**Robot vacuum and mop with lidar**

**Who it is for**
- Homes with hard floors, rugs and pets, whose owners want daily cleaning without steering it.
- We supply finished floor-care machines to several labels from our own tool room and assembly lines. Volume is 60,000 a year.

**What it must do**
- Map rooms by lidar, vacuum, and wipe hard floors with a wet cloth.
- Clean a path at least 130 mm wide, and sweep right up to a wall on one side.
- Suction at the fan: at least 4,500 Pa.
- Travel at 0.25 m/s or more.
- Carry 0.4 kg of water and dirt: at least 250 mL of water and 200 mL of dust.
- Cross door thresholds up to 20 mm high.

**Size and mass**
- Pass between chair legs 380 mm apart; soft bristles may bend.
- Pass under furniture with 105 mm of clearance.
- No more than 5 kg empty.

**Power and dock**
- 14.4 V battery system, 105 W at full suction, at least 35 minutes on that setting.
- Must fit our present dock: two contacts under the front, 124 mm apart, giving 20 to 24 V at 1 A, with infrared homing.
- Battery pack certified to IEC 62133.

**Safety and behaviour**
- Notice furniture at a push of no more than 5 N from ahead.
- Notice furniture that is too low for it before it wedges.
- Stop at stairs and when lifted.

**Life and care**
- 800 hours of cleaning over three years, among hair, grit and wet floors.
- The owner empties, refills and clears the main brush without tools.

---

**What the brief asks of the machine**

I budget 4.3 kg, or 42 N. The hard cases are a stalled wheel, a landing on one wheel, hair in every bearing, and a full tank at the back. The 105 mm gap governs the layout, because a lidar has to see over everything else.

**Stacking everything under 105 mm**

The drive wheels sit on the body's own diameter, 230 mm apart, so the robot turns within its 342 mm circle.

The battery could go under the bin. The pack's underside is at 12.2 mm and it is 38 mm high. With a 3 mm roof, a 47 mm bin and a 2.5 mm lid, the stack reaches about 103 mm before any shell or lidar. So the pack lies across the front, between caster and main brush, with the main board above it. The bin has the middle of the rear to itself.

The lidar stands 9 mm ahead of the middle, where it moves little as the robot turns. Its tray ends just ahead of the bin bay. A top hatch over the bin would put a wet tank's opening in the shell that covers the electronics. Instead, bin and tank form one drawer that pulls out backwards, and the deck stays closed. The overall height is 94.5 mm.

**Wheels that press down but don't lift the body**

Each wheel hangs on a swing arm that is also its gear case, with the motor on the pivot axis. The arm is 58.8 mm long and swings 28°, a drop of 58.8 × sin 28° = 27.6 mm.

A spring strong enough to carry the robot would let its height wander, and brush and mop with it. I choose a weaker one. It pulls about 19 N on a 28 mm lever, so it gives 19 × 28 / 58.8 = 9.0 N at the tyre. I estimate that each wheel carries 13 to 15 N, so the body rests on the arms' upper stops. Over a hollow, the spring keeps the wheel driving.

The motor gives 4.2 mN m at 4,400 rpm. Four spur stages make 51.7 to 1:

- Speed: 85 rpm on a 68 mm tyre, or 0.30 m/s.
- Torque: 4.2 × 51.7 × 0.7 = 0.15 N m, or 4.4 N a wheel. Two wheels give 8.8 N against some 5 N of mop and rolling drag.
- Stall: about 0.7 N m, which puts 0.7 / 0.012 = 58 N on the last mesh. The last gears are therefore glass-filled nylon; the fast ones are acetal and plain nylon.

The wheel axles are steel. If the robot lands on one wheel at five times its weight, 210 N acts 8.5 mm from the middle of the nearer bearing. That is 85 MPa in a 6 mm shaft, which leaves damp glass-filled nylon little margin. Two 686 ball bearings carry each axle.

**A main brush that follows the floor**

The roller is 40 mm across and 155 mm long, in a deck that pivots 52 mm behind it. A fixed brush would ride clear in hollows and jam on rugs. This one floats from 1° down to 6° up, and a rubber bellows joins its throat to the bin. A 20 W motor through 9.2 to 1 turns it at 1,300 rpm with 0.06 N m. Three TPE blades and three bristle strips stand in a V that sweeps dirt to the throat. Ball bearings carry it, and felt rings keep hair out.

The side brush turns at 170 rpm. Its 76 mm radius reaches 180 mm from the centreline, past the body's 171 mm. Its output shaft is moulded in one with the gear and runs in plain bores, because its load is light.

**Air on the left, water on the right**

Air passes the bin, a mesh, a sponge and a pleated filter, then leaves by the bin's left side for a bought 5,000 Pa brushless blower. It exhausts through a foam muffler. The bin's side tapers by 5°, so it closes on the duct's gasket only near the end of its travel instead of scrubbing it.

The tank wraps the dust chamber on the right and rear. A wick fed by gravity would go on wetting a parked robot's floor, so a small pump meters 5 mL/min, and a valve shuts when the drawer comes out. The mop plate floats on two pegs, with about 5 N on the floor.

**Feeling furniture, stairs and hands**

The bumper slides 4 mm and yaws 1° each way, so a blow on a flank cuts only that side's optical switch. Its two springs give about 2.0 N each at the 1.8 mm trip point, 4.1 N together.

The turret guard protects the lidar and also senses. It rocks 0.75° about its front ears onto a switch, at about 5 N on the cap. Four cliff sensors look down, and each arm's horn presses a switch in the last degrees of its drop.

**Materials and processes at 60,000 a year**

At a 40 second cycle, one cavity makes a year's chassis in about 670 hours, so injection moulding suits nearly every structural piece. It asks for draft, even walls of 2 to 3 mm, and partings through the pivot bearings.

- Chassis, shells, deck and housings: PC-ABS.
- Gear cases, arms and hubs: glass-filled nylon.
- Bin and lids: polycarbonate. The tank's clear lid lets a laser weld it to the smoked bin.
- Tyres: TPE moulded over the hubs.
- Caster stem and steel axles: cold headed. Gaskets: die-cut foam.

Lidar, blower, motors, pump, battery, sensors and bearings are bought.

**Wiring, assembly and service**

Sockets line the main board's edges. Wheel leads run beside the housings. The top shell's leads have service loops, so they plug in while the shell is held aside. Spring pins join the bottom cover's wiring as it closes.

Gearboxes, brush deck, bin and top shell are built aside. The chassis takes the side drive, brush deck, wheels, fan and board in turn, then bumper, bin and top. The battery goes in from below, under a cover with eight screws.

The owner pinches two latches to free the roller's guard. The roller swings out and the caster pulls out by hand. The side brush needs one screw undone.

**Check against the brief**

- Mapping, vacuuming and wet wiping: lidar, blower and mop fitted; mapping software and cleaning results are to be tested.
- Chair legs, 380 mm: met, 342 mm over the body.
- Clearance, 105 mm: met, 94.5 mm.
- Mass, 5 kg: met on the 4.3 kg budget; to be weighed.
- Cleaning path, 130 mm: met, 155 mm. Wall on one side: met, on the right only.
- Suction, 4,500 Pa: met by the blower's 5,000 Pa rating.
- Speed, 0.25 m/s: met, 0.30 m/s.
- Water, 250 mL: met, about 300 mL to the brim, of which some 30 mL lies below the outlet. Dust, 200 mL: met, about 240 mL ahead of the filters.
- Payload, 0.4 kg: met, with a flaw. With a full tank and no mop, the robot leans about 0.2° onto a small rear roller. This can't swivel, so it scrubs in turns. Before release, mass must move forward until the caster keeps its load, or the roller must swivel.
- Threshold, 20 mm: missed for square sills. The bumper's lower strip starts at 14 mm, so a higher square edge meets its chamfer and may trip the bumper. Rounded sills of 20 mm are to be tested; the caster's fork, skids and guards are ramped for them. Before release, the strip's foot and the chassis floor's front edge, now at 14 and 17 mm, must both rise above 20 mm, with a ramp behind them that lifts caster and belly onto a square sill. Its slope has to be worked out against the wheels' grip and tested, and the bumper will then miss lower obstacles. The model doesn't have this change yet.
- 14.4 V and 105 W: met. Run time, 35 minutes: met when new, 84 Wh / 105 W = 48 minutes. The pack has 18650 cells of 2.9 Ah, so that one aged by a fifth still gives 14.4 × 5.8 × 0.8 / 105 = 0.64 h, or 38 minutes. Cells of 2.6 Ah would charge sooner, but give 43 minutes when new and only 34 when aged. Whether the larger cells lose only a fifth in 800 hours must still be checked against the cell maker's cycle life. All at full suction, they take 800 × 105 / 84 = 1,000 full charges, and such cells are commonly rated for 300 to 500. For such use the pack needs longer-lived cells, unless the buyer allows a replacement within the three years.
- Dock: met in what the brief gives, pads 124 mm apart, a charger for 20 to 24 V at 1 A, and an infrared receiver. The pads' height, 9.5 mm, and place, 112 mm ahead of the middle, have yet to be compared with the dock's drawing.
- IEC 62133: to be shown by the pack supplier's certificate.
- Bump, 5 N: to be tested. The springs take 4.1 N, which leaves 0.9 N for friction.
- Low furniture, stairs and lifting: sensors fitted, response to be tested.
- Life, 800 hours: to be tested; the brushed motors and the fast plastic gears are the doubt. Where the makers' brush life falls short, brushless motors must replace them.
- Care without tools: met for bin, tank and main brush.
- 60,000 a year: met by the processes chosen; not costed.

design.py (build123d, millimetres) builds the pieces and their assembly, and ends with product, the parts list, where each made piece names the folder of its shop programs. Its other words: bodies: what moves as one, the first standing still; joins: how the copies of a body hold; joints: a tree, each at 0 in the pose drawn; stops: copies that meet at the end of a range; couples: gears, screws, belts and cables; followers: pushed along until they touch; rolls: how it runs on the floor; springs: their two ends; cables: drawn only; order: each copy with the way it comes from, and how far; show: about six seconds of the product at work; along: threaded on before the wire is fixed; bends: pressed aside as the other moves; limbs: a latch, tab or flap that bends as part of its piece; yearly: how many are made in a year; spec: the ratings, loads, sizes and flows of such a product; drives: what moves each axis; tools: tool points with their payload. Part 1 of 5:

FILE: design.py
"""Round lidar robot vacuum and mop. The front is -y; the robot's right side is -x."""

from functools import cache
from math import acos, asin, atan2, cos, degrees, hypot, pi, radians, sin, tan

from build123d import *


DRAFT = 0.6
WALL, THICK_WALL = 2.4, 3
PILOT, CLEAR = 2.3, 3.2  # for 2.9 thread-forming screws
SMALL_PILOT, SMALL_CLEAR = 1.75, 2.4  # for 2.2 thread-forming screws
BOSS, SMALL_BOSS = 6.6, 5.2
GRIP = 0.06  # interference of a bearing in plastic; shoulders hold it both ways
PINION_GRIP = 0.02  # of a flatted 2 mm shaft in acetal: 1% of strain; the flat carries the torque
PIN_GRIP = 0.01  # of a steel pin under its knurl, as a share of its diameter
GLUE = 0.15  # play of a glued seat
SQUEEZE = 0.3  # of a rubber seal
FOAM_T, FOAM_GAP = 3, 2  # a foam seal, free and squeezed
NOSE, LEDGE = 2.8, 1.4  # how far a clip-in sensor enters its seat, and where its barbs catch

# Skin
BODY_R, HEIGHT = 171, 94.5
SEAM_Z, SEAM_R = 27, 170.4
SHOULDER_Z, SHOULDER_R = 72, 168.7
RIM_Z, RIM_R, RIM_INNER_R = 75.5, 167, 165
SKIN_WALL = 2.9
STRIP_TOP, STRIP_KNEE, STRIP_FOOT, STRIP_FOOT_R = 26.6, 20.5, 14, 165
BUMPER_END, REAR_START = 17, 27
DECK_R, DECK_LO, DECK_Z = 157.5, 73, 76.5
PANEL_HALF, PANEL_FRONT, PANEL_REAR, PANEL_R, PANEL_T, PANEL_LAP = 48, -138, 36, 30, 1.6, 4
WINDOW_W, WINDOW_H, WINDOW_R, WINDOW_Z, WINDOW_LAP = 52, 27, 8, 48.3, 2
KEY_Y, KEY_W, KEY_L, KEY_PITCH, KEY_AXIS_Z = -104, 22, 46, 26, 73.8
LIDAR_Y = -9
CAP_HALF, CAP_SKIRT_Z, CAP_POST_W, INSERT_HALF, INSERT_T, TURRET_OPENING = 36, 86, 5, 33.3, 0.76, 39
INSERT_BEVEL, POST_BLEND = 0.5, 1.6
CAP_SIDE_OFFSET, CAP_CORNER_OFFSET = 64, 15  # a rounded square's side radius is its half width plus the first, its corner radius less the second

# Body
BELLY, COVER_TOP = 10, 13
FLOOR_LO, FLOOR = 17, 20
SHELL_LO, SHELL_TOP = 69.8, 72.8
WALL_TOP = SHELL_LO - 0.2
FRONT_CENTRE, LEDGE_R, SKIRT_R, SKIRT_LO = (0, 1), 163, 160, 55
COVER_CENTRE, COVER_R, COVER_FLAT_R = (0, 3), 151.6, 147
POST_TOP = 50
SHELL_SCREWS = [(66, -128), *((side * x, y) for x, y in ((84, -76), (146, 48), (85, 128)) for side in (1, -1))]
SHELL_PILOTS, PILOT_H = SHELL_SCREWS[1:3], 1.2  # the two wells that locate the shell; depth of a locating spigot
COVER_SCREWS = [(side * x, y) for x, y in ((30, -110), (80, -61), (85, 50), (81, 104)) for side in (1, -1)]
CLIPS = [(0, -146, -1), *((side * x, y, way) for x, y, way in ((74, -114, -1), (147, -12, -1), (96, 116, 1)) for side in (1, -1))]
CLIP_W, CLIP_T, CLIP_BARB, CLIP_Z = 6, 1.4, 0.6, 65
CLIP_GAP, CLIP_TIP = 0.1, 2.4
VENT_ANGLES, VENT_W, VENT_TOP = range(43, 60, 2), 3, 50
HALL_HOLE, HALL_HOLE_D = (-84, 62), 12  # passes a four-way plug

# Turret suspension: a blow on the cap rocks the guard about its front ears, onto a switch
GUARD_SCREWS = [(x, LIDAR_Y + y) for y in (-30, 30) for x in (-38, 38)]
GUARD_FOOT, GUARD_POST, GUARD_SPIGOT, TURRET_ROCK = 71, 10.4, 4.6, 0.75
TURRET_STOP = GUARD_FOOT - (GUARD_SCREWS[2][1] - GUARD_SCREWS[0][1] + GUARD_POST / 2) * sin(radians(TURRET_ROCK))
TURRET_SPRING_L, TURRET_SWITCH, TURRET_SWITCH_Z, TURRET_STROKE = 4.8, (-51, GUARD_SCREWS[2][1]), 67.2, 1

# Bumper suspension
BUMPER_TRAVEL, BUMPER_YAW, LUG_R, LUG_TOP, LUG_D, SLIDER_D = 4, 1, 158, 38, 6.4, 4.4
LUG_ANGLES = (12, -12, 52, -52, 84, -84)  # from straight ahead: two with springs, two with flags, two with feet
LUGS = [(LUG_R * sin(radians(a)), FRONT_CENTRE[1] - LUG_R * cos(radians(a))) for a in LUG_ANGLES]
LUG_FOOT, STRIP_SEAT, STRIP_INNER_R = FLOOR + 0.2, STRIP_FOOT + 1.9, COVER_R + 3
SWAYS = [((y - LUGS[0][1]) * sin(radians(BUMPER_YAW)), abs(x) * sin(radians(BUMPER_YAW))) for x, y in LUGS]  # how far the yaw takes each lug aside, and back
BUMPER_SPRING_D, BUMPER_SPRING_L, BUMPER_SPRING_Z = 6, 18, 23.3
BUMPER_SPRING_Y = LUGS[0][1] + 3.6
BUMPER_SWITCHES = [(x, y + 13) for x, y in LUGS[2:4]]
BUMPER_TRIP = 1.8  # travel at which a flag cuts its switch's beam

# Gears and gear cases
MODULE, SHIFT, BACKLASH = 0.6, 0.3, 0.1
PINION_TEETH, IDLER_TEETH, OUTPUT_TEETH = 13, 21, 40
FIRST_GEAR, SECOND_GEAR, THIRD_GEAR = (30, 14), (34, 13), (39, 13)  # teeth of wheel and pinion
LONG_MESHES = [(PINION_TEETH, FIRST_GEAR[0]), (FIRST_GEAR[1], SECOND_GEAR[0]), (SECOND_GEAR[1], THIRD_GEAR[0]), (THIRD_GEAR[1], OUTPUT_TEETH)]  # 51.7 to 1
ROLLER_MESHES = [(PINION_TEETH, IDLER_TEETH), (IDLER_TEETH, THIRD_GEAR[0]), (THIRD_GEAR[1], OUTPUT_TEETH)]  # 9.2 to 1
FACE, GEAR_PIN, GEAR_PIN_L, MOTOR_SHAFT, MOTOR_FLAT = 5, 2, 14.8, 2, 0.6
CASE_R, CASE_WALL, CASE_H, CASE_SCREW_X, CASE_SCREW_Y = 15.5, 2, 14, 8, 12.75
CASE_TOP = CASE_H + CASE_WALL
PIN_FLOOR = (CASE_TOP - GEAR_PIN_L) / 2  # the gears' pins stand in blind holes at both ends
LONG_AXES = [MODULE * sum(map(sum, LONG_MESHES[:k])) / 2 for k in range(5)]
ROLLER_AXES = [MODULE * (sum(map(sum, ROLLER_MESHES[:k])) / 2 + SHIFT * (k == 1)) for k in range(4)]
AXLE_D, AXLE_FLATS, AXLE_END, AXLE_DRIVE = 6, 4.4, -12, 7.5
AXLE_HEX, AXLE_COLLAR, AXLE_KNURL, AXLE_THREAD = 5, 7.2, 6.4, 7  # of the wheels' steel axles
BEARING_D, BEARING_W, BEARING_RING, BEARING_BOSS = 13, 5, 8.2, 17  # ball bearing 686
SEAT_L = 3  # the straight part of a bearing's seat; the rest is its lead-in
BOSS_END = CASE_WALL - BEARING_W - 1.2
MOTOR_SCREWS = [(0, 8.5), (0, -8.5)]  # size 370 motor: two M3 holes 17 apart
MOTOR_D, MOTOR_L, MOTOR_BOSS = 24.4, 30.8, 6.4
ROLLER_MOTOR_D, ROLLER_MOTOR_L = 27.7, 38

# Wheel modules
TRACK, TYRE_D, TYRE_W, RIM_D, TREAD_BLOCKS, TREAD_DEPTH = 230, 68, 16, 57, 20, 2
AXLE_Z, ARM_L = TYRE_D / 2, LONG_AXES[-1]
ARM_X = TRACK / 2 + TYRE_W / 2 + 1
WHEEL_DROP = 28
JOURNAL_D, JOURNAL_FROM, STUB_D = 27.6, 19.4, 6
WELL = [(102, -77.5), (142, -77.5), (147, -66), (147, 39.5), (102, 39.5)]
HOUSING_SCREWS = [(98.5, -76.3), (98, 33), (151, -36)]
ROOF_LO, ROOF, EAR_T, SPIGOT_ROOT = 50.3, 52.5, 3.6, 5.4
HORN_L, HORN_T = 33, 3
WHEEL_SPRING_D, WHEEL_SPRING_X, WHEEL_SPRING_Z, ANCHOR_Y = 8.2, 134, 62, 30
ANCHOR_D, ANCHOR_TOP = 5.8, WHEEL_SPRING_Z + WHEEL_SPRING_D / 2 + 0.1
DROP_SWITCH, DROP_L, DROP_W, DROP_BUTTON_Z = (125.4, -40.1), 8.6, 6, 3.5
DROP_STROKE, DROP_PRESS = 2.5, 2  # the horn presses the plunger in the last 4 degrees of the drop

# Caster and rear roller
CASTER_Y, CASTER_TRAIL, CASTER_D, CASTER_W, CASTER_PIN = -125, 6, 22, 13, 3
FORK_R, FORK_LO, FORK_NOSE, FORK_TOP, FORK_NECK = 20, 7, 15, 27, 32
CASTER_WELL_R, CASTER_BOSS_TOP, STEM_D = 21.2, 44, 4
REAR_ROLLER_D, REAR_AXLE = 10, (149, 5.5)  # it runs 0.5 clear of the floor until a full tank or a start leans the robot back

# Brush deck
ROLLER_Y, ROLLER_Z, ROLLER_D, CORE_D, CORE_HEX = -24, 20.1, 40, 24, 12
CHAMBER_R, CHAMBER_LO, CHAMBER_RIGHT, CHAMBER_LEFT, END_WALL = 21.5, 6, -91, 80.5, 3
CHAMBER_OUT = CHAMBER_R + 2.7
CORE_RIGHT, CORE_LEFT = CHAMBER_RIGHT + 7.2, CHAMBER_LEFT - 9.4
CROWN_X, ROLLER_TILT = CORE_LEFT - 4, 13  # the roller swings down about the coupling's crown to come out
PLUG_FLANGE, PLUG_D, PLUG_L, FELT_T = 2, 26, 10, 2
DECK_PIVOT_Y, DECK_PIVOT_Z, DECK_ARM_LO, TRUNNION_D, TRUNNION_L = 28, 27, 21, 5, 9
DECK_SINK, DECK_LIFT = 1, 6  # degrees; the deck's weight presses the roller up to 0.9 into the floor
DRIVE_ANGLE = 40
DRIVE_EARS = [(23.8, -18.5), (13.8, 18.5)]
THROAT_HALF, THROAT_LO, THROAT_TOP, THROAT_END, THROAT_RISE = 37, 24, 43, 12, 5  # the bellows climbs to the bin's inlet
GUARD_T, GUARD_TOE_X, GUARD_TOE_Z, GUARD_SWING = 2.5, (-45, 45), 9.1, 19
GUARD_LATCH_X, GUARD_LATCH_W, GUARD_LATCH_T, GUARD_CATCH_Z, GUARD_LATCH_TOP = (-58, 58), 14, 1.5, 13, 20
ROW_TWIST = 15  # degrees by which the ends of the roller's V rows lead, and their middles lag
PIVOT_SCREW, CAP_W, CAP_T = (85.5, 37), 9.2, 4.2
SKID_X, SKID_LO, SKID_L = (-66, -24, 24, 66), 3, 24

# Side brush
SIDE_BRUSH, SIDE_DRIVE_ANGLE, BRUSH_ANGLE = (-104, -96), 146.5, -151
BRUSH_ARMS = 3
BRUSH_KNEE, BRUSH_BEND_R, BRUSH_DROOP = (25, 7.2), 18, 22
SLEEVE_D, SLEEVE_L, TUFT_D, TUFT_GRIP, TUFT_TIP_W = 4.6, 8, 2.8, 6, 6.6
BRUSH_R = 76

# Bin, tank and mop
BAY_HALF, BAY_FRONT, BIN_STOP_X, BIN_TRAVEL = 71.85, 30, (-48, 48), 145
BIN_HALF, BIN_FRONT, BIN_REAR, BIN_LO, BIN_TOP, BIN_WALL = 72.1, 33, 148, FLOOR + 0.05, 66.9, 2.5
DUST_RIGHT, DUST_REAR, LID_T, LID_SKIRT_Z, LID_SEAL_GAP = -50, 99, 2.5, 63.7, 2.1
BIN_TAPER = 5  # degrees; the outlet's side closes on the duct's gasket only in the last 12 mm
LID_EAR_X, LID_EAR_W, LID_AXIS, LID_PIN, LID_OPEN = (-19, 37), 30, (104.6, 66.2), 2.4, 100
LID_CATCH_X, LID_CATCH_W, LID_CATCH_T, LID_CATCH_Z, LID_CATCH_SWING = 52, 14, 1.5, 54, 5
FILTER_X, MESH_T, SPONGE_T, SPONGE_GAP, FILTER_T, FILTER_SEAL_T, PLEATS = 39.5, 2, 5, 4, 14, 4, 24
SCREEN_W, SCREEN_H, FILTER_W, FILTER_H = 62.5, 40.4, 57.5, 35
OUTLET_Y, OUTLET_Z, OUTLET_W, OUTLET_H = 70, 59, 42, 11
VALVE_X, VALVE_Z, VALVE_D, VALVE_L, FILL, FILL_D, VENT_D = -62.5, 28.5, 8, 7, (0, 125), 14, 0.8
TAB_L, TETHER_L, PEG_D = 24, 36, 4  # of the fill plug, from its axis
SPIGOT_D, SPIGOT_L = 3.6, BIN_FRONT - BAY_FRONT + VALVE_L + 1.5
LATCH_Z, LATCH_T, LATCH_TRAVEL, SHELF_Z, LATCH_SPRING_Y, LATCH_RAMP = 41, 2.4, 2.6, 29.5, 156.5, 25
MOP_FRONT, MOP_REAR, MOP_R, MOP_NOSE, CLOTH_FRONT, CLOTH_T = 40, 135, 146, 7.3, 49, 3
MOP_SINK, MOP_LIFT, MOP_SWING, MOP_LEDGE, MOP_PEGS, MOP_PEG_D = 1, 1.5, 7, 12, [(60, 98), (-60, 98)], 9
MOP_FIN_X, MOP_TOE_X, MOP_FIN_W, MOP_FIN_Y, MOP_TOE_Y = (-36, 36), (-96, 96), 3, 34.5, 31.5
MOP_LATCH_X, MOP_LATCH_T, MOP_LATCH_ROOT, MOP_HOOK = 17, 2, 124, (140, 146)
HOOK_TAPE, TAPES, DRIP = (125, 16, 1), [(-63, 58), (63, 58), (0, 115)], (-92, 110)

# Fan, pump, battery, boards and sensors
DUCT_LO, DUCT_TOP, DUCT_MOUTH, DUCT_END = 50.5, 66.9, 74, 130
FAN, FAN_SEAT = (108, 75), 30.5
FAN_LO, FAN_TOP = FAN_SEAT + FOAM_GAP, DUCT_LO - FOAM_GAP
DUCT_SCREWS = [(132, 46.5), (107, 109.5)]
BULKHEAD_Y, EXHAUST_LEFT, MUFFLER_R, MUFFLER_ANGLE = 106, 124, 158.7, 52.2  # the exhaust chamber between fan and vents
PUMP, PUMP_FOOT = (-94, 70), 33
PUMP_SCREWS = [(-118, 54), (-118, 86)]
BATTERY_HALF, BATTERY_FRONT, BATTERY_REAR, BATTERY_LO, BATTERY_ROOF = 68.4, -96.5, -57, 12.2, 51.6
BATTERY_LEAD = (-88, 42)
BOARD_Z, BOARD_T, BOARD_HALF, BOARD_FRONT, BOARD_REAR = 56.7, 1.6, 76, -114, -50
BOARD_SCREWS = [(x, y) for x in (-56, 56) for y in (-91, -74)] + [(20, -74)]
SOCKETS = {  # on the main board's edges: x, y, and the way each faces
    "left bumper": (BOARD_HALF, -106, 0), "battery": (BOARD_HALF, -94, 0), "left wheel": (BOARD_HALF, -62, 0),
    "right wheel": (-BOARD_HALF, -62, 180), "side brush": (-BOARD_HALF, -88, 180), "right sensors": (-BOARD_HALF, -102, 180),
    "fan": (54, BOARD_REAR, 90), "roller": (37, BOARD_REAR, 90), "lidar": (-36, BOARD_REAR, 90), "halls": (-50, BOARD_REAR, 90), "pump": (-60, BOARD_REAR, 90),
    "dock": (-27, BOARD_FRONT, -90), "keys": (-8, BOARD_FRONT, -90), "dock receiver": (8, BOARD_FRONT, -90), "cliff sensors": (29, BOARD_FRONT, -90), "speaker": (44, BOARD_FRONT, -90),
}
KEY_BOARD_Z, KEY_BOARD_W, KEY_BOARD_L, BOARD_HOLE = 64.9, 40, 48, 2.5
KEY_GAP, KEY_SWING = 0.15, 1.8  # under each plunger; degrees that close it and press a switch home
KEY_SCREWS = [(15, KEY_Y), (-15, KEY_Y)]
TRAY_R, TRAY_LOBE_R, TRAY_LO, LIDAR_MOTOR_X = 35, 17, 50, -50
TRAY_NOTCH = ((-45, -33), (LIDAR_Y - 33, LIDAR_Y - 17), (TRAY_LO, 64))  # way out for the lidar's leads
LIDAR_SCREWS = [(x, y) for x in (-14, 14) for y in (-27, 27)]
LIDAR_PLATE, HEAD_D, HEAD_TOP, BELT_Z, BELT_D, BELT_HEAD_R, BELT_PULLEY_R, PULLEY_W = 65, 61, 90.5, 70.5, 1.5, 29.4, 4.9, 4.4
CLIFF_SENSORS, CLIFF_L, CLIFF_W = [(side * x, y) for x, y in ((38, -129), (116, -64)) for side in (1, -1)], 16, 7
PADS, PAD_L, PAD_W, PAD_T, PAD_LEG, PAD_EYE, PAD_EYE_Z = [(62, -112), (-62, -112)], 24, 16, 0.46, 6, 1.6, 4.2
SPEAKER, SPEAKER_D = (92, -103), 28
RECEIVER, WALL_SENSOR, WALL_SENSOR_Z = (0, -153.5), (-153, 4), 42
HALL_SENSORS, MAGNET_D, MAGNET_H, MOP_MAGNET_Z = [(-63, 60), (-40, 60)], 6, 3, 5.4  # bin, mop
CONTACTS, CONTACTS_SIZE, CONTACTS_Z = (42, -112), (19, 7), 15  # join the bottom cover's wiring to the chassis' as the cover goes on

# Ribs, each from one x, y to another: on the floor by the height that they reach, under the floor, and under the shell
FLOOR_RIBS = {
    44: [(-28, -98, -28, -139), (28, -98, 28, -139)],
    42: [(-28, CASTER_Y, 28, CASTER_Y), (0, -98, 0, -147)],
    40: [(54, -98, 54, -148), (66, -98, 66, -143.5), (54, -128, 92.5, -128), (-85, 96, -85, 139), (-74, 128, -92, 128), *((side * 132, 48, side * 156, 48) for side in (1, -1)), *((side * 146, 48, side * 146, 61) for side in (1, -1))],
    32: [(71, -76, 98, -76), (-71, -76, -98, -76), (-118, 39, -118, 96), (-100, 54, -100, 96), (-148, 70, -92, 70)],
}
BELLY_RIBS = [(side * a, b, side * c, d) for a, b, c, d in ((74, 70, 128, 70), (74, 90, 116, 90), (104, 44, 104, 104), (124, 44, 124, 76)) for side in (1, -1)]
SHELL_RIBS = [
    (-146, 48, -79, 48), (-142, 70, -79, 70), (-126, 96, -79, 96), (-112, 40, -112, 112), (-130, 42, -130, 91), (-85, 96, -85, 128),
    (79, 100, 122, 100), (100, 100, 100, 110), (85, 100, 85, 128), (140, 42, 140, 74), (66, -30, 99, -30), (82, -44, 82, -10), (66, -118, 66, -135),
    *((side * a, b, side * c, d) for a, b, c, d in ((84, -76, 130, -76), (116, -76, 116, -96)) for side in (1, -1)),
]
SHELL_RIB_LO = 58.5

ACROSS, LENGTHWISE = Plane.YZ, Plane.XZ  # levels on the first are x, on the second -y
CUT = Mode.SUBTRACT


# Sketches
def rect(x0, x1, y0, y1, r=0):
    with BuildSketch() as sketch:
        with Locations(((x0 + x1) / 2, (y0 + y1) / 2)):
            RectangleRounded(abs(x1 - x0), abs(y1 - y0), r) if r else Rectangle(abs(x1 - x0), abs(y1 - y0))
    return sketch.sketch


def centred(at, w, h, r=0):
    return rect(at[0] - w / 2, at[0] + w / 2, at[1] - h / 2, at[1] + h / 2, r)


def shape(points, r=0, inset=0):
    """A polygon, drawn in by inset, with its corners rounded."""
    turn = sum(a[0] * b[1] - a[1] * b[0] for a, b in zip(points, [*points[1:], points[0]]))
    with BuildSketch() as sketch:
        Polygon(*(points if turn > 0 else points[::-1]), align=None)
        if inset:
            offset(amount=-inset, kind=Kind.INTERSECTION)
        if r:
            fillet(sketch.vertices(), r)
    return sketch.sketch


def slot(a, b, d):
    with BuildSketch() as sketch:
        with Locations(((a[0] + b[0]) / 2, (a[1] + b[1]) / 2)):
            SlotCenterToCenter(hypot(b[0] - a[0], b[1] - a[1]), d, rotation=degrees(atan2(b[1] - a[1], b[0] - a[0])))
    return sketch.sketch


def rounded_square(half):
    """The turret's outline: four flat arcs joined by round corners."""
    with BuildSketch() as sketch:
        Circle(2 * half)
        for k in range(4):
            with Locations(Location(polar(CAP_SIDE_OFFSET, 90 * k), 90 * k)):
                Circle(half + CAP_SIDE_OFFSET, mode=Mode.INTERSECT)
        fillet(sketch.vertices(), half - CAP_CORNER_OFFSET)
    return sketch.sketch


def pear(big, small, y=0):
    """Two circles and their tangents: one on the lidar's axis, one on its motor's."""
    lean = degrees(acos((big - small) / LIDAR_MOTOR_X))
    a, b = Vector(polar(big, lean, (0, y))), Vector(polar(small, lean, (LIDAR_MOTOR_X, y)))
    c, d = Vector(b.X, 2 * y - b.Y), Vector(a.X, 2 * y - a.Y)
    with BuildSketch() as sketch:
        with BuildLine():
            Line(a, b)
            ThreePointArc(b, (LIDAR_MOTOR_X - small, y), c)
            Line(c, d)
            ThreePointArc(d, (big, y), a)
        make_face()
    return sketch.sketch


def flatted(d, width, both=True):
    """A shaft's section with two flats, or with one at width from the axis."""
    with BuildSketch() as sketch:
        with Locations(Rot(0, 0, 90)):
            Circle(d / 2)
        with Locations((0, 0 if both else width - d)):
            Rectangle(2 * d, width if both else 2 * d, mode=Mode.INTERSECT)
    return sketch.sketch


@cache
def teeth(count, shift):
    """A 20 degree involute gear, with a tooth on +x."""
    angle, pitch_r = radians(20), MODULE * count / 2
    base, tip, root = pitch_r * cos(angle), pitch_r + MODULE * (0.95 + shift), pitch_r - MODULE * (1.25 - shift)
    involute = lambda r: tan(acos(base / r)) - acos(base / r)
    at_base = (MODULE * (pi / 2 + 2 * shift * tan(angle)) - BACKLASH / 2) / (2 * pitch_r) + involute(pitch_r)
    half = lambda r: degrees(at_base - involute(max(r, base)))
    with BuildSketch() as sketch:
        with BuildLine():
            for k in range(count):
                a, b = 360 * k / count, 360 * (k + 1) / count
                flank = (root, (pitch_r + tip + root) / 3, tip)
                ThreePointArc(*(polar(r, a - half(r)) for r in flank))
                Line(polar(tip, a - half(tip)), polar(tip, a + half(tip)))
                ThreePointArc(*(polar(r, a + half(r)) for r in flank[::-1]))
                Line(polar(root, a + half(root)), polar(root, b - half(root)))
        make_face()
    return sketch.sketch


def polar(r, angle, centre=(0, 0)):
    return centre[0] + r * cos(radians(angle)), centre[1] + r * sin(radians(angle))


def mirrored(points):
    return [(-x, y) for x, y in points]


def lean(height):
    """How far a drafted face moves over a height."""
    return height * tan(radians(DRAFT))


def skin(z):
    """The radius of the side wall at a height."""
    return SEAM_R + (SHOULDER_R - SEAM_R) * (z - SEAM_Z) / (SHOULDER_Z - SEAM_Z)


# Features. Each starts at its full size on the first level and narrows by the draft toward the second.
def rise(sketches, start, end, draft=DRAFT, mode=Mode.ADD, on=Plane.XY):
    way = on.z_dir * (1 if end > start else -1)
    faces = [on.offset(start) * face for sketch in (sketches if isinstance(sketches, list) else [sketches]) for face in sketch.faces()]
    solids = extrude(faces, amount=abs(end - start), dir=way, mode=Mode.PRIVATE if draft else mode).solids()
    if draft:
        root = Plane(on.offset(start).origin, z_dir=way)
        add([solid.draft([f for f in solid.faces() if abs(f.normal_at().dot(way)) < 0.5], root, draft) for solid in solids], mode=mode)


def block(x0, x1, y0, y1, start, end, r=0, draft=DRAFT, mode=Mode.ADD, on=Plane.XY):
    rise(rect(x0, x1, y0, y1, r), start, end, draft, mode, on)


def posts(points, d, start, end, draft=DRAFT, mode=Mode.ADD, on=Plane.XY):
    height = abs(end - start)
    radii = [d / 2, d / 2 - height * tan(radians(draft))][:: 1 if end > start else -1]
    with Locations(*(on.location * Location((x, y, (start + end) / 2)) for x, y in points)):
        Cone(*radii, height, mode=mode) if draft else Cylinder(d / 2, height, mode=mode)


def webs(lines, start, end, t=WALL):
    rise([centred(((x0 + x1) / 2, (y0 + y1) / 2), abs(x1 - x0) + t, abs(y1 - y0) + t) for x0, y0, x1, y1 in lines], start, end)


def holes(points, d, start, end, on=Plane.XY):
    posts(points, d, start, end, 0, CUT, on)


def turned(profile, centre=(0, 0), mode=Mode.ADD):
    """Revolves (radius, height) points about an upright axis."""
    plane = Plane((*centre, 0), x_dir=(0, 1, 0), z_dir=(1, 0, 0))
    revolve(plane * shape(profile).face(), Axis((*centre, 0), (0, 0, 1)), mode=mode)


def barb(x, y, way, z, toward, ramp=35):
    """The catch of a clip whose arm's face lies at y: a ramp from z that lets go under a firm pull, and a 30 degree lead-in."""
    out = CLIP_GAP + CLIP_BARB
    points = [(-0.6, 0), (CLIP_GAP, 0), (out, CLIP_BARB * tan(radians(ramp))), (out, CLIP_BARB + 0.3), (-0.2, CLIP_TIP), (-0.6, CLIP_TIP)]
    rise(shape([(y + way * u, z + toward * v) for u, v in points]), x - CLIP_W / 2 + 0.5, x + CLIP_W / 2 - 0.5, 0, on=ACROSS)


def sensor_seat(at, length, width, near, far, angle=0):
    """A window for a clip-in sensor, with a recess on the far side for its barbs."""
    place = Pos(*at) * Rot(0, 0, angle)
    rise(place * centred((0, 0), length + 0.2, width + 0.2), near, far, 0, CUT)
    rise(place * centred((0, 0), length + 2, width + 0.2), near + (LEDGE if far > near else -LEDGE), far, 0, CUT)


O = [(0, 0)]
RIM = [(SEAM_R, SEAM_Z), (SHOULDER_R, SHOULDER_Z), (RIM_R, RIM_Z), (RIM_INNER_R, RIM_Z)]
BAND = [(BODY_R - 0.1, STRIP_TOP), (BODY_R - 2.5, STRIP_TOP), (BODY_R - 2.65, FLOOR + 0.6)]
REAR_KNEE = FLOOR - 0.5
FAR = BODY_R + 10


def skin_ring(outer, inner, mode=Mode.ADD):
    """The room between two depths under the side wall's face."""
    lo, hi = FLOOR - 2, SHOULDER_Z
    turned([(skin(lo) - outer, lo), (skin(hi) - outer, hi), (skin(hi) - inner, hi), (skin(lo) - inner, lo)], mode=mode)


# The outside
def make_bumper():
    with BuildPart() as bumper:
        # ribs that tie the six bosses to the wall
        ribs = [Pos(*FRONT_CENTRE) * Rot(0, 0, a - 90) * rect(LUG_R, FAR, -1.35, 1.35) for a in LUG_ANGLES]
        rise(ribs, RIM_Z - 2, SEAM_Z)
        turned([(0, SEAM_Z), (SEAM_R - 1.5, SEAM_Z), (SHOULDER_R - 1.5, SHOULDER_Z), (RIM_R - 1, RIM_Z), (0, RIM_Z)], mode=Mode.INTERSECT)
        turned([(0, LUG_TOP), (RIM_INNER_R - 0.45, LUG_TOP), (RIM_INNER_R, RIM_Z - 2), (0, RIM_Z - 2)], mode=CUT)
        turned([*RIM, (RIM_INNER_R, RIM_Z - 2), (SHOULDER_R - SKIN_WALL, SHOULDER_Z), (SEAM_R - SKIN_WALL, SEAM_Z)])
        block(-FAR, FAR, BUMPER_END - lean(RIM_Z - SEAM_Z), FAR, SEAM_Z, RIM_Z, mode=CUT)
        # bosses, spring seats, switch flags and the feet that carry its ends
        posts(LUGS, LUG_D, LUG_TOP, LUG_FOOT)
        rise([rect(x - 3, x + 3, y, BUMPER_SPRING_Y + lean(LUG_TOP - BUMPER_SPRING_Z)) for x, y in LUGS[:2]], LUG_TOP, LUG_FOOT)
        rise([rect(x - 0.8, x + 0.8, y, beam - BUMPER_TRIP) for (x, y), (_, beam) in zip(LUGS[2:4], BUMPER_SWITCHES)], LUG_TOP, FLOOR + 3)
        rise([rect(x - 1, x + 1, y, y - 11) for x, y in LUGS[4:]], LUG_TOP, LUG_FOOT)
        holes(LUGS, SMALL_PILOT, LUG_FOOT, LUG_FOOT + 7)
        posts(LUGS, 3, LUG_TOP, LUG_FOOT + 9, mode=CUT)
        rise(centred((0, WINDOW_Z), WINDOW_W + 0.5, WINDOW_H + 0.5, WINDOW_R + 0.25), LUG_R, FAR, 0, CUT, LENGTHWISE)
        rise(centred((WALL_SENSOR[1], WALL_SENSOR_Z), 13, 7, 3), -RIM_INNER_R, -FAR, 0, CUT, ACROSS)  # wall sensor's eye
    return bumper.part


def make_front_window():
    with BuildPart() as flange:
        skin_ring(SKIN_WALL + 0.05, SKIN_WALL + 1.35)
        rise(centred((0, WINDOW_Z), WINDOW_W + 2 * WINDOW_LAP, WINDOW_H + 2 * WINDOW_LAP, WINDOW_R + WINDOW_LAP), LUG_R, FAR, 0, Mode.INTERSECT, LENGTHWISE)
    with BuildPart() as window:
        skin_ring(0, SKIN_WALL + 0.05)
        rise(centred((0, WINDOW_Z), WINDOW_W, WINDOW_H, WINDOW_R), LUG_R, FAR, 0, Mode.INTERSECT, LENGTHWISE)
        add(flange.part)
    return window.part


def make_bumper_strip():
    flange = FLOOR_LO - 0.2
    with BuildPart() as strip:
        turned([(0, STRIP_FOOT), (STRIP_FOOT_R, STRIP_FOOT), (BODY_R, STRIP_KNEE), *BAND, (LEDGE_R + 2.3, flange), (0, flange)])
        holes([FRONT_CENTRE], 2 * STRIP_INNER_R, STRIP_FOOT, flange)
        block(-FAR, FAR, BUMPER_END - 0.6, FAR, STRIP_TOP, STRIP_FOOT, mode=CUT)
        posts(LUGS, SLIDER_D, flange, LUG_FOOT)  # sliders
        holes(LUGS, SMALL_CLEAR, STRIP_FOOT, LUG_FOOT)
        holes(LUGS, 4.5, STRIP_FOOT, STRIP_SEAT)
    return strip.part


def clip_arm(x, y, way, play=0.0):
    return rect(x - CLIP_W / 2 - play, x + CLIP_W / 2 + play, y + way * play / 4, y - way * (CLIP_T + 2 * play))


LATCH_LEAD = [(SHOULDER_R - 4.6, SHELL_LO), (SHOULDER_R + 0.4, SHELL_LO), (SHOULDER_R + 0.4, SHELL_LO + 5 * tan(radians(LATCH_RAMP)))]  # presses the bin's latch down


def guard_ears(play=0.0):
    """The webs from the turret guard's ring to its four cups, about the lidar's axis."""
    return [slot((x * 0.8, (y - LIDAR_Y) * 0.8), (x, y - LIDAR_Y), 8 + 2 * play) for x, y in GUARD_SCREWS]


def make_top_shell():
    inner_r = skin(SHELL_LO) - SKIN_WALL
    with BuildPart() as rear:
        turned([*RIM, (RIM_INNER_R, SHELL_TOP), (0, SHELL_TOP), (0, SHELL_LO), (inner_r, SHELL_LO), (SEAM_R - SKIN_WALL, SEAM_Z)])
        block(-FAR - 1, FAR + 1, -FAR, REAR_START + lean(SHELL_LO - SEAM_Z), SEAM_Z, SHELL_LO, mode=CUT)
        block(-FAR, FAR, -FAR, REAR_START, SHELL_LO, RIM_Z, draft=0, mode=CUT)
        rise([rect(side * (DECK_R - 1), side * (RIM_INNER_R - 1.5), REAR_START + 0.2, REAR_START + 2.2) for side in (1, -1)], SHELL_TOP, RIM_Z - 0.7)
        block(-BIN_HALF - 0.8, BIN_HALF + 0.8, BIN_REAR - 10, FAR, SEAM_Z, SHELL_LO, mode=CUT)  # bin bay
        rise([Rot(0, 0, a) * centred((SEAM_R, 0), 12, VENT_W) for a in VENT_ANGLES], SEAM_Z, VENT_TOP, mode=CUT)  # exhaust
    with BuildPart() as shell:
        turned([(0, SHELL_TOP), (SKIRT_R - 5, SHELL_TOP), (SKIRT_R - 0.3, 66), (SKIRT_R, SKIRT_LO), (SKIRT_R - WALL, SKIRT_LO), (SKIRT_R - 2.8, 65.3), (SKIRT_R - 6.1, SHELL_LO), (0, SHELL_LO)], FRONT_CENTRE)
        block(-FAR, FAR, BUMPER_END, FAR, SKIRT_LO, SHELL_LO, mode=CUT)
        add(rear.part)
        for r in (135, 151):
            turned([(r, SHELL_TOP), (r + 1.6, SHELL_TOP), (r + 1.6, DECK_LO), (r, DECK_LO)])
        # ribs, one of them behind the bellows' flange; lidar tray, screw wells
        webs(SHELL_RIBS, SHELL_LO, SHELL_RIB_LO)
        block(-THROAT_HALF - 1.3, THROAT_HALF + 1.3, BAY_FRONT - 3.1, BAY_FRONT + 0.2, SHELL_LO, THROAT_TOP + THROAT_RISE + 1.5)
        rise(pear(TRAY_R + WALL, TRAY_LOBE_R + WALL, LIDAR_Y), SHELL_LO, TRAY_LO)
        rise(pear(TRAY_R, TRAY_LOBE_R, LIDAR_Y), SHELL_TOP, TRAY_LO + WALL, mode=CUT)
        holes([(x, y + LIDAR_Y) for x, y in LIDAR_SCREWS], SMALL_CLEAR, TRAY_LO, TRAY_LO + WALL)
        block(*(end for span in TRAY_NOTCH for end in span), mode=CUT)
        posts(SHELL_SCREWS, 10.6, SHELL_LO, POST_TOP)
        posts(SHELL_SCREWS, 6.8, DECK_LO, POST_TOP + WALL, mode=CUT)
        holes(SHELL_SCREWS, CLEAR, POST_TOP, POST_TOP + WALL)
        posts(SHELL_PILOTS, 10.2, POST_TOP, POST_TOP - PILOT_H)
        posts(SHELL_PILOTS, BOSS + 0.8, POST_TOP - PILOT_H, POST_TOP, 18, CUT)
        # room for the turret guard to rock, its spigots, the springs' wells and the switch's seat
        front, rear, well = GUARD_SCREWS[:2], GUARD_SCREWS[2:], GUARD_FOOT - TURRET_SPRING_L
        posts(GUARD_SCREWS, GUARD_POST + 1.6, SHELL_LO, SHELL_LO - 1.6)
        posts(front, SMALL_BOSS, SHELL_LO - 1.6, well)
        posts(rear, GUARD_POST, SHELL_LO - 1.6, well - 1.8)
        rise(centred(TURRET_SWITCH, DROP_L + 6, DROP_W + 3.6, 1), SHELL_LO, TURRET_SWITCH_Z)
        rise([Pos(0, LIDAR_Y) * sketch for sketch in (rounded_square(TURRET_OPENING + 0.2), *guard_ears(0.4))], SHELL_TOP, SHELL_TOP - 1, 0, CUT)
        holes(front, GUARD_POST + 0.6, SHELL_TOP, GUARD_FOOT - 0.4)
        rise([centred(at, GUARD_POST + 1, 1) for at in front], GUARD_FOOT - 0.4, GUARD_FOOT - 0.05, 0)  # the ridges that it rocks on
        holes(rear, GUARD_POST + 0.6, SHELL_TOP, TURRET_STOP)
        rise(slot(rear[0], TURRET_SWITCH, 7), SHELL_TOP, TURRET_STOP, 0, CUT)
        posts(rear, 7.2, TURRET_STOP, well, mode=CUT)
        sensor_seat(TURRET_SWITCH, DROP_L, DROP_W, TURRET_SWITCH_Z, SHELL_TOP)
        posts(front, GUARD_SPIGOT, GUARD_FOOT - 0.4, SHELL_TOP + 0.1)
        posts(rear, GUARD_SPIGOT + lean(2 * TURRET_SPRING_L), well, SHELL_TOP)
        holes(GUARD_SCREWS, SMALL_PILOT, well - 1.8, SHELL_TOP + 0.1)
        # key opening, rocker seats, key board bosses
        rise(key_outline(0.6), SHELL_LO, SHELL_TOP, 0, CUT)
        rise([centred((x, KEY_Y + y), 3, 1.5) for x in (-15.2, 15.2) for y in (-1.85, 1.85)], SHELL_TOP, KEY_AXIS_Z + 0.8, 0)
        posts(KEY_SCREWS, SMALL_BOSS, SHELL_LO, KEY_BOARD_Z + BOARD_T)
        holes(KEY_SCREWS, SMALL_PILOT, KEY_BOARD_Z + BOARD_T, SHELL_TOP - 0.9)
        # catches for the deck's clips and the bin's latch
        rise([rect(x - 3.2, x + 3.2, y + way * CLIP_GAP, y + way * 2.1) for x, y, way in CLIPS], SHELL_LO, CLIP_Z)
        rise([clip_arm(*clip, 0.4) for clip in CLIPS], SHELL_LO, SHELL_TOP, 0, CUT)
        rise([clip_arm(*clip, 0.4) for clip in CLIPS], SHELL_TOP, DECK_LO, 0, CUT)
        block(-10.5, 10.5, BIN_REAR - 0.5, BIN_REAR + LATCH_T + 0.25, SHELL_LO, SHELL_TOP, draft=0, mode=CUT)
        rise(shape(LATCH_LEAD), -10.5, 10.5, 0, CUT, ACROSS)
    return shell.part


def panel_outline(inset):
    return rect(-PANEL_HALF + inset, PANEL_HALF - inset, PANEL_FRONT + inset, PANEL_REAR - inset, PANEL_R - inset)


def make_deck():
    with BuildPart() as deck:
        turned([(0, DECK_LO), (DECK_R, DECK_LO), (DECK_R - 0.1, DECK_Z - 0.3), (DECK_R - 0.4, DECK_Z), (0, DECK_Z)])
        rise(panel_outline(-0.1), DECK_Z, DECK_Z - PANEL_T - 0.05, 0, CUT)
        rise(panel_outline(PANEL_LAP), DECK_Z, DECK_LO, 0, CUT)
        holes(GUARD_SCREWS, GUARD_POST + 0.6, DECK_LO, DECK_Z - PANEL_T)
        rise([clip_arm(*clip) for clip in CLIPS], DECK_LO, CLIP_Z - CLIP_TIP, 0)  # clips
        for x, y, way in CLIPS:
            barb(x, y, way, CLIP_Z, -1)
    return deck.part


def key_outline(more):
    return slot((0, KEY_Y - (KEY_L - KEY_W) / 2), (0, KEY_Y + (KEY_L - KEY_W) / 2), KEY_W + 2 * more)


def make_centre_panel():
    with BuildPart() as panel:
        rise(panel_outline(0), DECK_Z - PANEL_T, DECK_Z, 0)
        rise([Pos(0, LIDAR_Y) * rounded_square(TURRET_OPENING), key_outline(0.3)], DECK_Z - PANEL_T, DECK_Z, 0, CUT)
    return panel.part


SWITCH_TOP = KEY_BOARD_Z + BOARD_T + 4.3
KEYS = [(0, KEY_Y - KEY_PITCH / 2), (0, KEY_Y + KEY_PITCH / 2)]


def make_key_pad():
    lo, top = KEY_AXIS_Z - 1.2, DECK_Z + 0.5
    with BuildPart() as pad:
        rise(key_outline(0), KEY_AXIS_Z, top)
        chamfer(pad.edges().group_by(Axis.Z)[-1], 0.8)
        # skirt, trunnions and plungers
        rise(key_outline(0), KEY_AXIS_Z, lo, 0)
        rise(key_outline(-1.6), lo, top - 1.8, 0, CUT)
        for side in (1, -1):
            posts([(KEY_Y, KEY_AXIS_Z)], 1.95, side * (KEY_W / 2 - 0.5), side * 16.5, 0, on=ACROSS)
        posts(KEYS, 2.6, top - 1.8, SWITCH_TOP + KEY_GAP)
    return pad.part


def make_turret_guard():
    shoulder, ring_top = HEIGHT - 1.4, DECK_Z - 0.5
    foot_half = CAP_HALF + 0.9
    with BuildPart() as ring:
        rise(rounded_square(TURRET_OPENING - 0.4), SHELL_TOP, ring_top)
        fillet(ring.edges().group_by(Axis.Z)[-1], 1)
        cups = [(x, y - LIDAR_Y) for x, y in GUARD_SCREWS]  # ears, cups and the switch's finger
        rise(guard_ears(), SHELL_TOP, SHELL_TOP + 1.9, 0)
        posts(cups, GUARD_POST, SHELL_TOP, SHELL_TOP + 1.9, 0)
        posts(cups, GUARD_POST, SHELL_TOP, GUARD_FOOT, 0)
        rise(slot(cups[2], (TURRET_SWITCH[0], cups[2][1]), 5), SHELL_TOP, GUARD_FOOT, 0)
        holes(cups, 7.6, SHELL_TOP, SHELL_TOP + 1.9)
        holes(cups, GUARD_SPIGOT + 0.25, GUARD_FOOT, SHELL_TOP)
        rise(rounded_square(CAP_HALF + 0.2), ring_top, SHELL_TOP, mode=CUT)
    with BuildPart() as legs:
        rise(rounded_square(CAP_HALF), SHELL_TOP, CAP_SKIRT_Z, 0)
        foot, head, r = CAP_POST_W / 2 - 0.1, CAP_POST_W / 2 + 0.1, POST_BLEND
        with BuildSketch() as post:
            with BuildLine():
                Polyline((-head, CAP_SKIRT_Z - r), (-foot, SHELL_TOP), (foot, SHELL_TOP), (head, CAP_SKIRT_Z - r))
                RadiusArc((head, CAP_SKIRT_Z - r), (head + r, CAP_SKIRT_Z), r)
                Line((head + r, CAP_SKIRT_Z), (-head - r, CAP_SKIRT_Z))
                RadiusArc((-head - r, CAP_SKIRT_Z), (-head, CAP_SKIRT_Z - r), r)
            make_face()
        with BuildPart(mode=Mode.INTERSECT):
            for plane in (ACROSS, LENGTHWISE):
                rise(post.sketch, -2 * CAP_HALF, 2 * CAP_HALF, 0, on=plane)
        # buttresses that tie the legs to the ring
        half = CAP_POST_W / 2 - 0.2
        for k in range(4):
            sections = [Pos(0, 0, z) * Rot(0, 0, 90 * k) * rect(CAP_HALF - 1, x, -w, w).face() for z, x, w in ((SHELL_TOP, foot_half, half), (CAP_SKIRT_Z, CAP_HALF - 0.1, half - 0.15))]
            loft(sections, ruled=True)
        # blends at their feet
        with BuildSketch() as blend:
            add(rect(-half - r + 0.1, half + r - 0.1, SHELL_TOP, ring_top + r))
            with Locations(*((side * (half + r - 0.1), ring_top + r) for side in (1, -1))):
                Circle(r, mode=CUT)
        for k in range(4):
            rise(blend.sketch, CAP_HALF + 0.1, foot_half - 0.4, 0, on=ACROSS.rotated((0, 0, 90 * k)))
    with BuildPart() as guard:
        rise(rounded_square(CAP_HALF), CAP_SKIRT_Z, HEIGHT, 3)
        fillet(guard.edges().group_by(Axis.Z)[-1], HEIGHT - shoulder)
        add(legs.part)
        rise(rounded_square(CAP_HALF - 1.7), SHELL_TOP, HEIGHT - INSERT_T - 2, 2, CUT)
        # ribs behind the legs
        rise([Rot(0, 0, 90 * k) * rect(HEAD_D / 2 + 2.4, CAP_HALF - 1, -2, 2) for k in range(4)], HEIGHT - INSERT_T - 2, SHELL_TOP)
        rise(rounded_square(INSERT_HALF + 0.15), HEIGHT, HEIGHT - INSERT_T - 0.04, 0, CUT)
        add(ring.part)
    return guard.part


def make_cap_insert():
    with BuildPart() as insert:
        rise(rounded_square(INSERT_HALF), 0, INSERT_T, 0)
        chamfer(insert.edges().group_by(Axis.Z)[-1], INSERT_BEVEL)
    return insert.part


BRUSH_SOCKET, BRUSH_LO, BRUSH_TOP, BRUSH_HUB_R, BRUSH_KEY_T = FLOOR + AXLE_END, 4.4, 9.6, 5.1, 2


def brush_key(mode):
    """The hub's boss and the hexagon that holds it in the soft arms."""
    knee_z = BRUSH_KNEE[1]
    posts(O, 2 * BRUSH_HUB_R, BRUSH_LO, BRUSH_TOP, 0, mode)
    rise(shape(hexagon(14)), knee_z - BRUSH_KEY_T / 2, knee_z + BRUSH_KEY_T / 2, 0, mode)


def make_brush_hub():
    """The side brush's hard centre."""
    with BuildPart() as hub:
        brush_key(Mode.ADD)
        posts(O, 2 * BRUSH_HUB_R, BRUSH_TOP, BRUSH_SOCKET + AXLE_DRIVE)
        drive_socket(BRUSH_SOCKET, BRUSH_SOCKET + AXLE_DRIVE)
        holes(O, 4.8, BRUSH_LO, BRUSH_SOCKET - 1.8)
        holes(O, SMALL_CLEAR, BRUSH_SOCKET - 1.8, BRUSH_SOCKET)
    return hub.part


def make_side_brush():
    knee_r, knee_z = BRUSH_KNEE
    with BuildPart() as arm:
        start, end = Plane((knee_r, 0, knee_z), x_dir=(0, 1, 0), z_dir=(1, 0, 0)), TUFT_ROOT
        with BuildLine(LENGTHWISE) as path:
            Line((9, knee_z), BRUSH_KNEE)
            bend = JernArc(BRUSH_KNEE, (1, 0), BRUSH_BEND_R, -BRUSH_DROOP)
            Line(bend @ 1, end.origin)
        with BuildSketch(start.offset(9 - knee_r)):
            Circle(SLEEVE_D / 2)
        sweep(path=path.line)
        holes(O, TUFT_D, 0, -TUFT_GRIP, on=end)
    with BuildPart() as brush:
        turned([(0, BRUSH_LO), (11, BRUSH_LO), (12.5, knee_z), (12.4, BRUSH_TOP), (0, BRUSH_TOP)])  # disc
        with PolarLocations(0, BRUSH_ARMS):
            add(arm.part)
        brush_key(CUT)
    return brush.part


KNEE_END = Vector(BRUSH_KNEE[0] + BRUSH_BEND_R * sin(radians(BRUSH_DROOP)), 0, BRUSH_KNEE[1] - BRUSH_BEND_R * (1 - cos(radians(BRUSH_DROOP))))
TUFT_WAY = Vector(cos(radians(BRUSH_DROOP)), 0, -sin(radians(BRUSH_DROOP)))
TUFT_ROOT = Plane(KNEE_END + TUFT_WAY * SLEEVE_L, x_dir=(0, 1, 0), z_dir=TUFT_WAY)


def make_tuft():
    neck_d = TUFT_D + 0.4
    neck, tip = (Plane((r, 0, neck_d / 2 + 0.15), x_dir=(0, 1, 0), z_dir=(1, 0, 0)) for r in (TUFT_ROOT.origin.X + 4, BRUSH_R))
    with BuildPart() as tuft:
        for plane, d in ((TUFT_ROOT.offset(-TUFT_GRIP), TUFT_D), (TUFT_ROOT.offset(1), TUFT_D), (neck, neck_d)):
            with BuildSketch(plane):
                Circle(d / 2 - 0.01)
        loft(ruled=True)
        for u, v in [(0, 0), *(polar(1, a) for a in range(0, 360, 60))]:
            for plane, across, up, d in ((neck, 1.05, 1.05, 1), (tip, TUFT_TIP_W / 2 - 0.7, 0.95, 1.4)):
                with BuildSketch(plane), Locations((u * across, v * up)):
                    Circle(d / 2)
            loft(ruled=True)
    return tuft.part


# The chassis and what closes it from below
DECK_OPENING = (CHAMBER_RIGHT - 3.5, WELL[0][0] - 0.6, BATTERY_REAR + THICK_WALL + 0.3, 4)
WHEEL_OPENING = [(105, -56), (130, -56), (130, -70), (160, -70), (160, 37), (105, 37)]
HALL_L, HALL_W = 9, 7
BUMPER_SWITCH_SIZE, RECEIVER_SIZE, WALL_SENSOR_SIZE = (13, 6), (22, 5), (16, 6)


def side_drive_place():
    """The side brush's gear case: motor at its origin, output on the brush's axis."""
    return Pos(*SIDE_BRUSH, FLOOR) * Rot(0, 0, SIDE_DRIVE_ANGLE) * Pos(-ARM_L, 0, 0)


def case_screws(axes):
    return [(x, y) for x in (CASE_SCREW_X, axes[-1] - CASE_SCREW_X) for y in (CASE_SCREW_Y, -CASE_SCREW_Y)]


SIDE_CASE_FEET = [(x, y) for x, y in case_screws(LONG_AXES) if y < 0]
SIDE_DRIVE_SCREWS = [tuple((side_drive_place() * Pos(*foot)).position)[:2] for foot in SIDE_CASE_FEET]
